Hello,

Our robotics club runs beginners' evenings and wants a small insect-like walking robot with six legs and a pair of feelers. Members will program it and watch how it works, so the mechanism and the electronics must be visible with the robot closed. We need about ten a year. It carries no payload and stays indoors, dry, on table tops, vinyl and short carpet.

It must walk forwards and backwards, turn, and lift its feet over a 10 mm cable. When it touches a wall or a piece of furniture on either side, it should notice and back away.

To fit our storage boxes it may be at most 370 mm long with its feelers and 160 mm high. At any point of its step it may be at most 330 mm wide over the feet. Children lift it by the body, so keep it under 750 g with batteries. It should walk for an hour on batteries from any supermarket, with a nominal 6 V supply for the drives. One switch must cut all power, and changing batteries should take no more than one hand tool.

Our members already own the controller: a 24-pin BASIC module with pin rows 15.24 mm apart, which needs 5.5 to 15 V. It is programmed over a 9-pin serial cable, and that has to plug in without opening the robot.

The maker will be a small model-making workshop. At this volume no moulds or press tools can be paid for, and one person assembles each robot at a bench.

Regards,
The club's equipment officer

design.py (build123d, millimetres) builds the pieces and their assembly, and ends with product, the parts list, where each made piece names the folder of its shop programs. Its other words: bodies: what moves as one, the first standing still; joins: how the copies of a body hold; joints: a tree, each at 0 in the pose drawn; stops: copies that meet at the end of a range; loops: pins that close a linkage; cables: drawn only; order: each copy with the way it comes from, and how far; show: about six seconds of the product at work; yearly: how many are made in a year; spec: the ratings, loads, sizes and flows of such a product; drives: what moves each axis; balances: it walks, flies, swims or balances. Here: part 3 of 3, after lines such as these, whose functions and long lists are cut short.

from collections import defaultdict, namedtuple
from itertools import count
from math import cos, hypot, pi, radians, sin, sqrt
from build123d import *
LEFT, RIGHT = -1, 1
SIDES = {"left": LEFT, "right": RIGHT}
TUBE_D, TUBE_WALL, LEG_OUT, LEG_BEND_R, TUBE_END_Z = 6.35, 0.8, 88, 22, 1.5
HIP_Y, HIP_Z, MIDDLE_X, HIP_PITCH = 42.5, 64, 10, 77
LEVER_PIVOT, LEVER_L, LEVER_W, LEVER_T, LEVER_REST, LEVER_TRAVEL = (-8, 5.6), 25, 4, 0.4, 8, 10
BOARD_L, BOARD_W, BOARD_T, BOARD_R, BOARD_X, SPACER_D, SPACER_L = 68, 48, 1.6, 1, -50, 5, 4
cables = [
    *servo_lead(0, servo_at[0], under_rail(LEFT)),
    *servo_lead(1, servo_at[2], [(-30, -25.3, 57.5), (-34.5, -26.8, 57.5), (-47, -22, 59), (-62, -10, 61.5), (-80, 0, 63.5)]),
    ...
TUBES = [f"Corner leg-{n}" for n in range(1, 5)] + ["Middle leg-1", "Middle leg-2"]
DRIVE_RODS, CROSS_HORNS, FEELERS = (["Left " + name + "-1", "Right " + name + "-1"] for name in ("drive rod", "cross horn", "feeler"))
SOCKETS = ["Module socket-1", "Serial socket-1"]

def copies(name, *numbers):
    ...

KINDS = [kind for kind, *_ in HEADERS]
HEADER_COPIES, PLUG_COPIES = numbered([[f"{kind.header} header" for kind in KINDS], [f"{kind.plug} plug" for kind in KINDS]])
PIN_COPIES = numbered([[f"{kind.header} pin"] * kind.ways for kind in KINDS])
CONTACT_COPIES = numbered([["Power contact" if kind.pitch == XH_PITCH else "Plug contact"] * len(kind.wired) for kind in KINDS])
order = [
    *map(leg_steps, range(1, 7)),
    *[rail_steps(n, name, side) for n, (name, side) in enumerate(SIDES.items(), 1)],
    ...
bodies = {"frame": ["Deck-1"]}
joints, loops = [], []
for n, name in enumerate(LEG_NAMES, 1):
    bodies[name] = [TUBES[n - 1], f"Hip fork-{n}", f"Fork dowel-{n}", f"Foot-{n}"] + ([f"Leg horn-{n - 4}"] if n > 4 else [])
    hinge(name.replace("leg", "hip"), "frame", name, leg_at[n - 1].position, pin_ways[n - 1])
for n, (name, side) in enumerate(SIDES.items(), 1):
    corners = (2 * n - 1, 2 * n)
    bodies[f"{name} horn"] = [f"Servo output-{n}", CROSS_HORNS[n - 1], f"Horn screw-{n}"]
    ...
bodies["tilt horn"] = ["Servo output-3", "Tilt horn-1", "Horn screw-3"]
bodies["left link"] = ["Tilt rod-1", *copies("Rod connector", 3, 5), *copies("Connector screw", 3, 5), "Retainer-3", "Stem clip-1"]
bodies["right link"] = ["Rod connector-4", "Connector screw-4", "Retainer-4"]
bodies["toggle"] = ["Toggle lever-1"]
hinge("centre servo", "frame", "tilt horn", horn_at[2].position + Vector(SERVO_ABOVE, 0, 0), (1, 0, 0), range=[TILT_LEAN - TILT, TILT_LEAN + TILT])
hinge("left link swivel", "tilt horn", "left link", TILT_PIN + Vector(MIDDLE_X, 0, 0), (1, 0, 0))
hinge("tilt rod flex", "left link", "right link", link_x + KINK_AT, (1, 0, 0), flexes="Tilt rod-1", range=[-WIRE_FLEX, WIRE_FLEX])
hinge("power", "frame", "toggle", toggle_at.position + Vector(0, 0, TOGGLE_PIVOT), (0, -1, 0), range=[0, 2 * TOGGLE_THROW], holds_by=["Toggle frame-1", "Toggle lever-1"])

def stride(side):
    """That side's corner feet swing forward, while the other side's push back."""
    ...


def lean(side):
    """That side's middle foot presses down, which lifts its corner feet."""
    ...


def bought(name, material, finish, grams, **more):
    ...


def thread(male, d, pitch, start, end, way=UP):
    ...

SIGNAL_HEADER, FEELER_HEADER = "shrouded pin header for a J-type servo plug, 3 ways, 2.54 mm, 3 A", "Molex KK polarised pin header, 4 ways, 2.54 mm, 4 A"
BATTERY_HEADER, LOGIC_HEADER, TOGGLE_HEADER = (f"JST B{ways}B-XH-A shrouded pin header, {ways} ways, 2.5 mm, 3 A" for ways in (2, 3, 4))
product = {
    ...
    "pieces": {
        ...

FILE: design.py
        "Rail tie": bought("cable tie 2.5 x 100", "PA6", "white plastic", 0.2, flexible=True),
        "Lead tie": bought("cable tie 2.5 x 60", "PA6", "white plastic", 0.1, flexible=True),
        "Hood tie": bought("cable tie 2.5 x 60", "PA6", "white plastic", 0.1, flexible=True),
        "Coil tie": bought("cable tie 2.5 x 80", "PA6", "white plastic", 0.2, flexible=True),
        "Wire tape": bought("insulating tape 11 mm", "PVC", "#f4eed8 plastic", 0.1, flexible=True),
        "Module socket": bought("DIP socket, 24 pins, 15.24 mm rows", "PBT-GF30", "black plastic", 1.5),
        "Controller module": bought("BASIC Stamp 2 module BS2-IC, 5.5 to 15 V", "FR4", "#14503c plastic", 3),
        "Serial socket": bought("D-sub socket DE-9, upright", "steel DC01", "zinc steel", 5),
        "Signal header": bought(SIGNAL_HEADER, "PA6", "black plastic", 0.25),
        "Signal pin": bought(SIGNAL_HEADER, "brass C260", "nickel", 0.04),
        "Feeler header": bought(FEELER_HEADER, "PA6", "white plastic", 0.2),
        "Feeler pin": bought(FEELER_HEADER, "brass C260", "nickel", 0.04),
        "Battery header": bought(BATTERY_HEADER, "PA6", "white plastic", 0.2),
        "Battery pin": bought(BATTERY_HEADER, "brass C260", "nickel", 0.03),
        "Logic header": bought(LOGIC_HEADER, "PA6", "white plastic", 0.25),
        "Logic pin": bought(LOGIC_HEADER, "brass C260", "nickel", 0.03),
        "Toggle header": bought(TOGGLE_HEADER, "PA6", "white plastic", 0.3),
        "Toggle pin": bought(TOGGLE_HEADER, "brass C260", "nickel", 0.03),
        "Plug contact": bought("crimp socket contact for 2.54 mm plugs, 4 A", "phosphor bronze", "nickel", 0.08),
        "Power contact": bought("JST SXH-001T-P0.6 crimp socket contact, 3 A", "phosphor bronze", "nickel", 0.05),
        "Servo plug": bought("keyed J-type servo plug, 3 ways, 2.54 mm, 3 A", "PA6", "black plastic", 0.3),
        "Feeler plug": bought("Molex KK keyed crimp plug, 4 ways, 2.54 mm, 4 A", "PA6", "white plastic", 0.55),
        "Battery plug": bought("JST XHP-2 keyed crimp plug, 2 ways, 2.5 mm, 3 A", "PA6", "white plastic", 0.2),
        "Logic plug": bought("JST XHP-3 keyed crimp plug, 3 ways, 2.5 mm, 3 A", "PA6", "white plastic", 0.25),
        "Toggle plug": bought("JST XHP-4 keyed crimp plug, 4 ways, 2.5 mm, 3 A", "PA6", "white plastic", 0.3),
        "Board spacer": bought("tapped nylon spacer M2.5 x 4", "PA6", "white plastic", 0.1, threads=thread(False, 2.5, 0.45, 0, SPACER_L)),
        "Hip washer": bought("large washer ISO 7093 M3", "mild steel S235", "zinc steel", 0.35),
        "Hip lock washer": {"bought": "DIN137 M3"},
        "Stem clip": {"bought": "DIN6799 1.9", "finish": "blackened steel"},
        "Hip pin": {"bought": "ISO2338 2.5x6"},
        "Fork dowel": {"bought": "ISO2338 2x5"},
        "Hip screw": {"bought": "ISO7380 M3x6", "finish": "zinc steel"},
        "Cover screw": {"bought": "ISO4017 M3x6"},
        "Cover washer": {"bought": "ISO7089 M3"},
        "Cover insert": {"bought": "INSERT M3x3"},
        "Servo screw": {"bought": "ISO7380 M3x12", "finish": "zinc steel"},
        "Servo washer": {"bought": "ISO7089 M3"},
        "Servo nut": {"bought": "ISO10511 M3"},
        "Horn screw": {"bought": "ISO7045 M2.5x8", "finish": "blackened steel"},
        # the screws of connectors and collars go in with thread-locking compound
        "Connector screw": bought("slotted cheese head screw ISO 1207 M2.5 x 3", "mild steel S235", "zinc steel", 0.3, threads=thread(True, 2.5, 0.45, -3, 0)),
        "Clamp screw": {"bought": "ISO4762 M3x4", "finish": "blackened steel"},
        "Collar screw": {"bought": "ISO4026 M3x3"},
        "Board screw": {"bought": "ISO7045 M2.5x12"},
        "Board nut": {"bought": "ISO10511 M2.5"},
        "Switch screw": {"bought": "ISO7045 M2x12", "finish": "blackened steel"},
        "Switch nut": {"bought": "ISO10511 M2"},
    },
    "bodies": bodies,
    "joins": [
        # light-curing acrylic
        *[[a, b, "glue"] for a, b in (("Deck-1", "Bulkhead-1"), ("Deck-1", "Rail-1"), ("Deck-1", "Rail-2"), ("Bulkhead-1", "Rail-1"), ("Bulkhead-1", "Rail-2"), ("Deck-1", "Battery wall-1"))],
        # soft solder
        *[[f"{part}-{n}", tube, "solder"] for n, tube in enumerate(TUBES, 1) for part in ("Hip fork", "Fork dowel")],
        *[[f"Leg horn-{n}", f"Middle leg-{n}", "solder"] for n in (1, 2)],
        *[[part, "Board-1", "solder"] for part in sum(PIN_COPIES, SOCKETS)],
        ["Controller module-1", "Module socket-1", "press"],
        *[[f"Hip pin-{n}", f"Hip post-{n}", "press"] for n in range(1, 7)],
        *[[f"Foot-{n}", tube, "press"] for n, tube in enumerate(TUBES, 1)],
        *[[f"Retainer-{n}", f"Rod connector-{n}", "snap"] for n in range(1, 5)],
        *[[f"Cover insert-{n}", "Deck-1", "press"] for n in (1, 2)],
        # self-adhesive; the pack's pad parts between its hooks and its loops
        *[[a, b, "glue"] for a, b in (("Pack pad-1", "Deck-1"), ("Pack pad-1", "Cell holder-1"), ("Battery tape-1", "Deck-1"), ("Battery tape-1", "Battery clip-1"))],
        ["Battery clip-1", "Logic battery-1", "clamp"],
        *[[cell, "Cell holder-1", "snap"] for cell in copies("Cell", 1, 2, 3, 4)],
        # the snaps' studs spring over the batteries' studs
        ["Pack snap-1", "Cell holder-1", "press"],
        ["Logic snap-1", "Logic battery-1", "press"],
        *[["Pack tie-1", held, "tie"] for held in ("Cell holder-1", "Deck-1")],
        *[[f"Rail tie-{n}", f"Rail-{n}", "tie"] for n in (1, 2)],
        # each contact springs on its pin, and a lance latches it in its plug
        *[[contact, other, "press"] for kind, housing, contacts, pins in zip(KINDS, PLUG_COPIES, CONTACT_COPIES, PIN_COPIES)
          for contact, k in zip(contacts, kind.wired) for other in (housing, pins[k])],
        *[[f"Feeler socket-{n}", f"Switch lever-{n}", "press"] for n in (1, 2)],
        *[[f"Feeler socket-{n}", FEELERS[n - 1], "crimp"] for n in (1, 2)],
    ],
    "joints": joints,
    "loops": loops,
    "stops": [{"joint": f"{name} feeler", "at": LEVER_TRAVEL, "between": [f"Switch lever-{n}", f"Feeler switch-{n}"]} for n, name in enumerate(SIDES, 1)],
    # Peak is the stall torque at 4.8 V; a servo keeps up about two fifths of its stall torque. The centre servo works hardest as a middle foot
    # takes half the weight and scrubs inward: for a moment 0.23 N m with its pins' friction, against 0.34 at stall on fresh cells and 0.27
    # on run-down ones. Once the foot has swung fully down, it holds with 0.08. A side servo slips the feet at 0.13 N m; its two greased
    # hips take 0.012. The cranked wires give 0.53 mm a newton: of the horn's 9.2 mm each way, 0.5 go to the hips' friction, and 5.3 when the
    # feet are held until they slip, at 660 MPa in the wire. So the hips swing their full 24 degrees only with the feet lifted.
    "drives": [{"joint": f"{name} servo", "by": [f"Servo case-{n}", f"Servo output-{n}"], "rated": 0.13, "peak": 0.31, "speed": 260, "brake": False} for n, name in enumerate(("left", "right", "centre"), 1)],
    "balances": True,
    "cables": cables,
    "order": order,
    "show": [lean(LEFT), stride(LEFT), lean(RIGHT), stride(RIGHT), lean(LEFT), stride(LEFT), {"move": {"left feeler": LEVER_TRAVEL}, "seconds": 0.4},
             stride(RIGHT), {"move": {"left feeler": 0}, "seconds": 0.2}, lean(RIGHT), stride(LEFT), lean(LEFT), stride(RIGHT),
             {"move": {"left servo": 0, "right servo": 0, "centre servo": 0}, "seconds": 0.5}],
    "spec": {"grams": 650, "volts": 6, "run_hours": 1,
             "work": [{"drive": "centre servo", "by": "motor", "out": "left middle hip", "travel": 40, "newtons": 3.2 * (LEG_OUT + HIP_Z), "rated": 310}]},
}
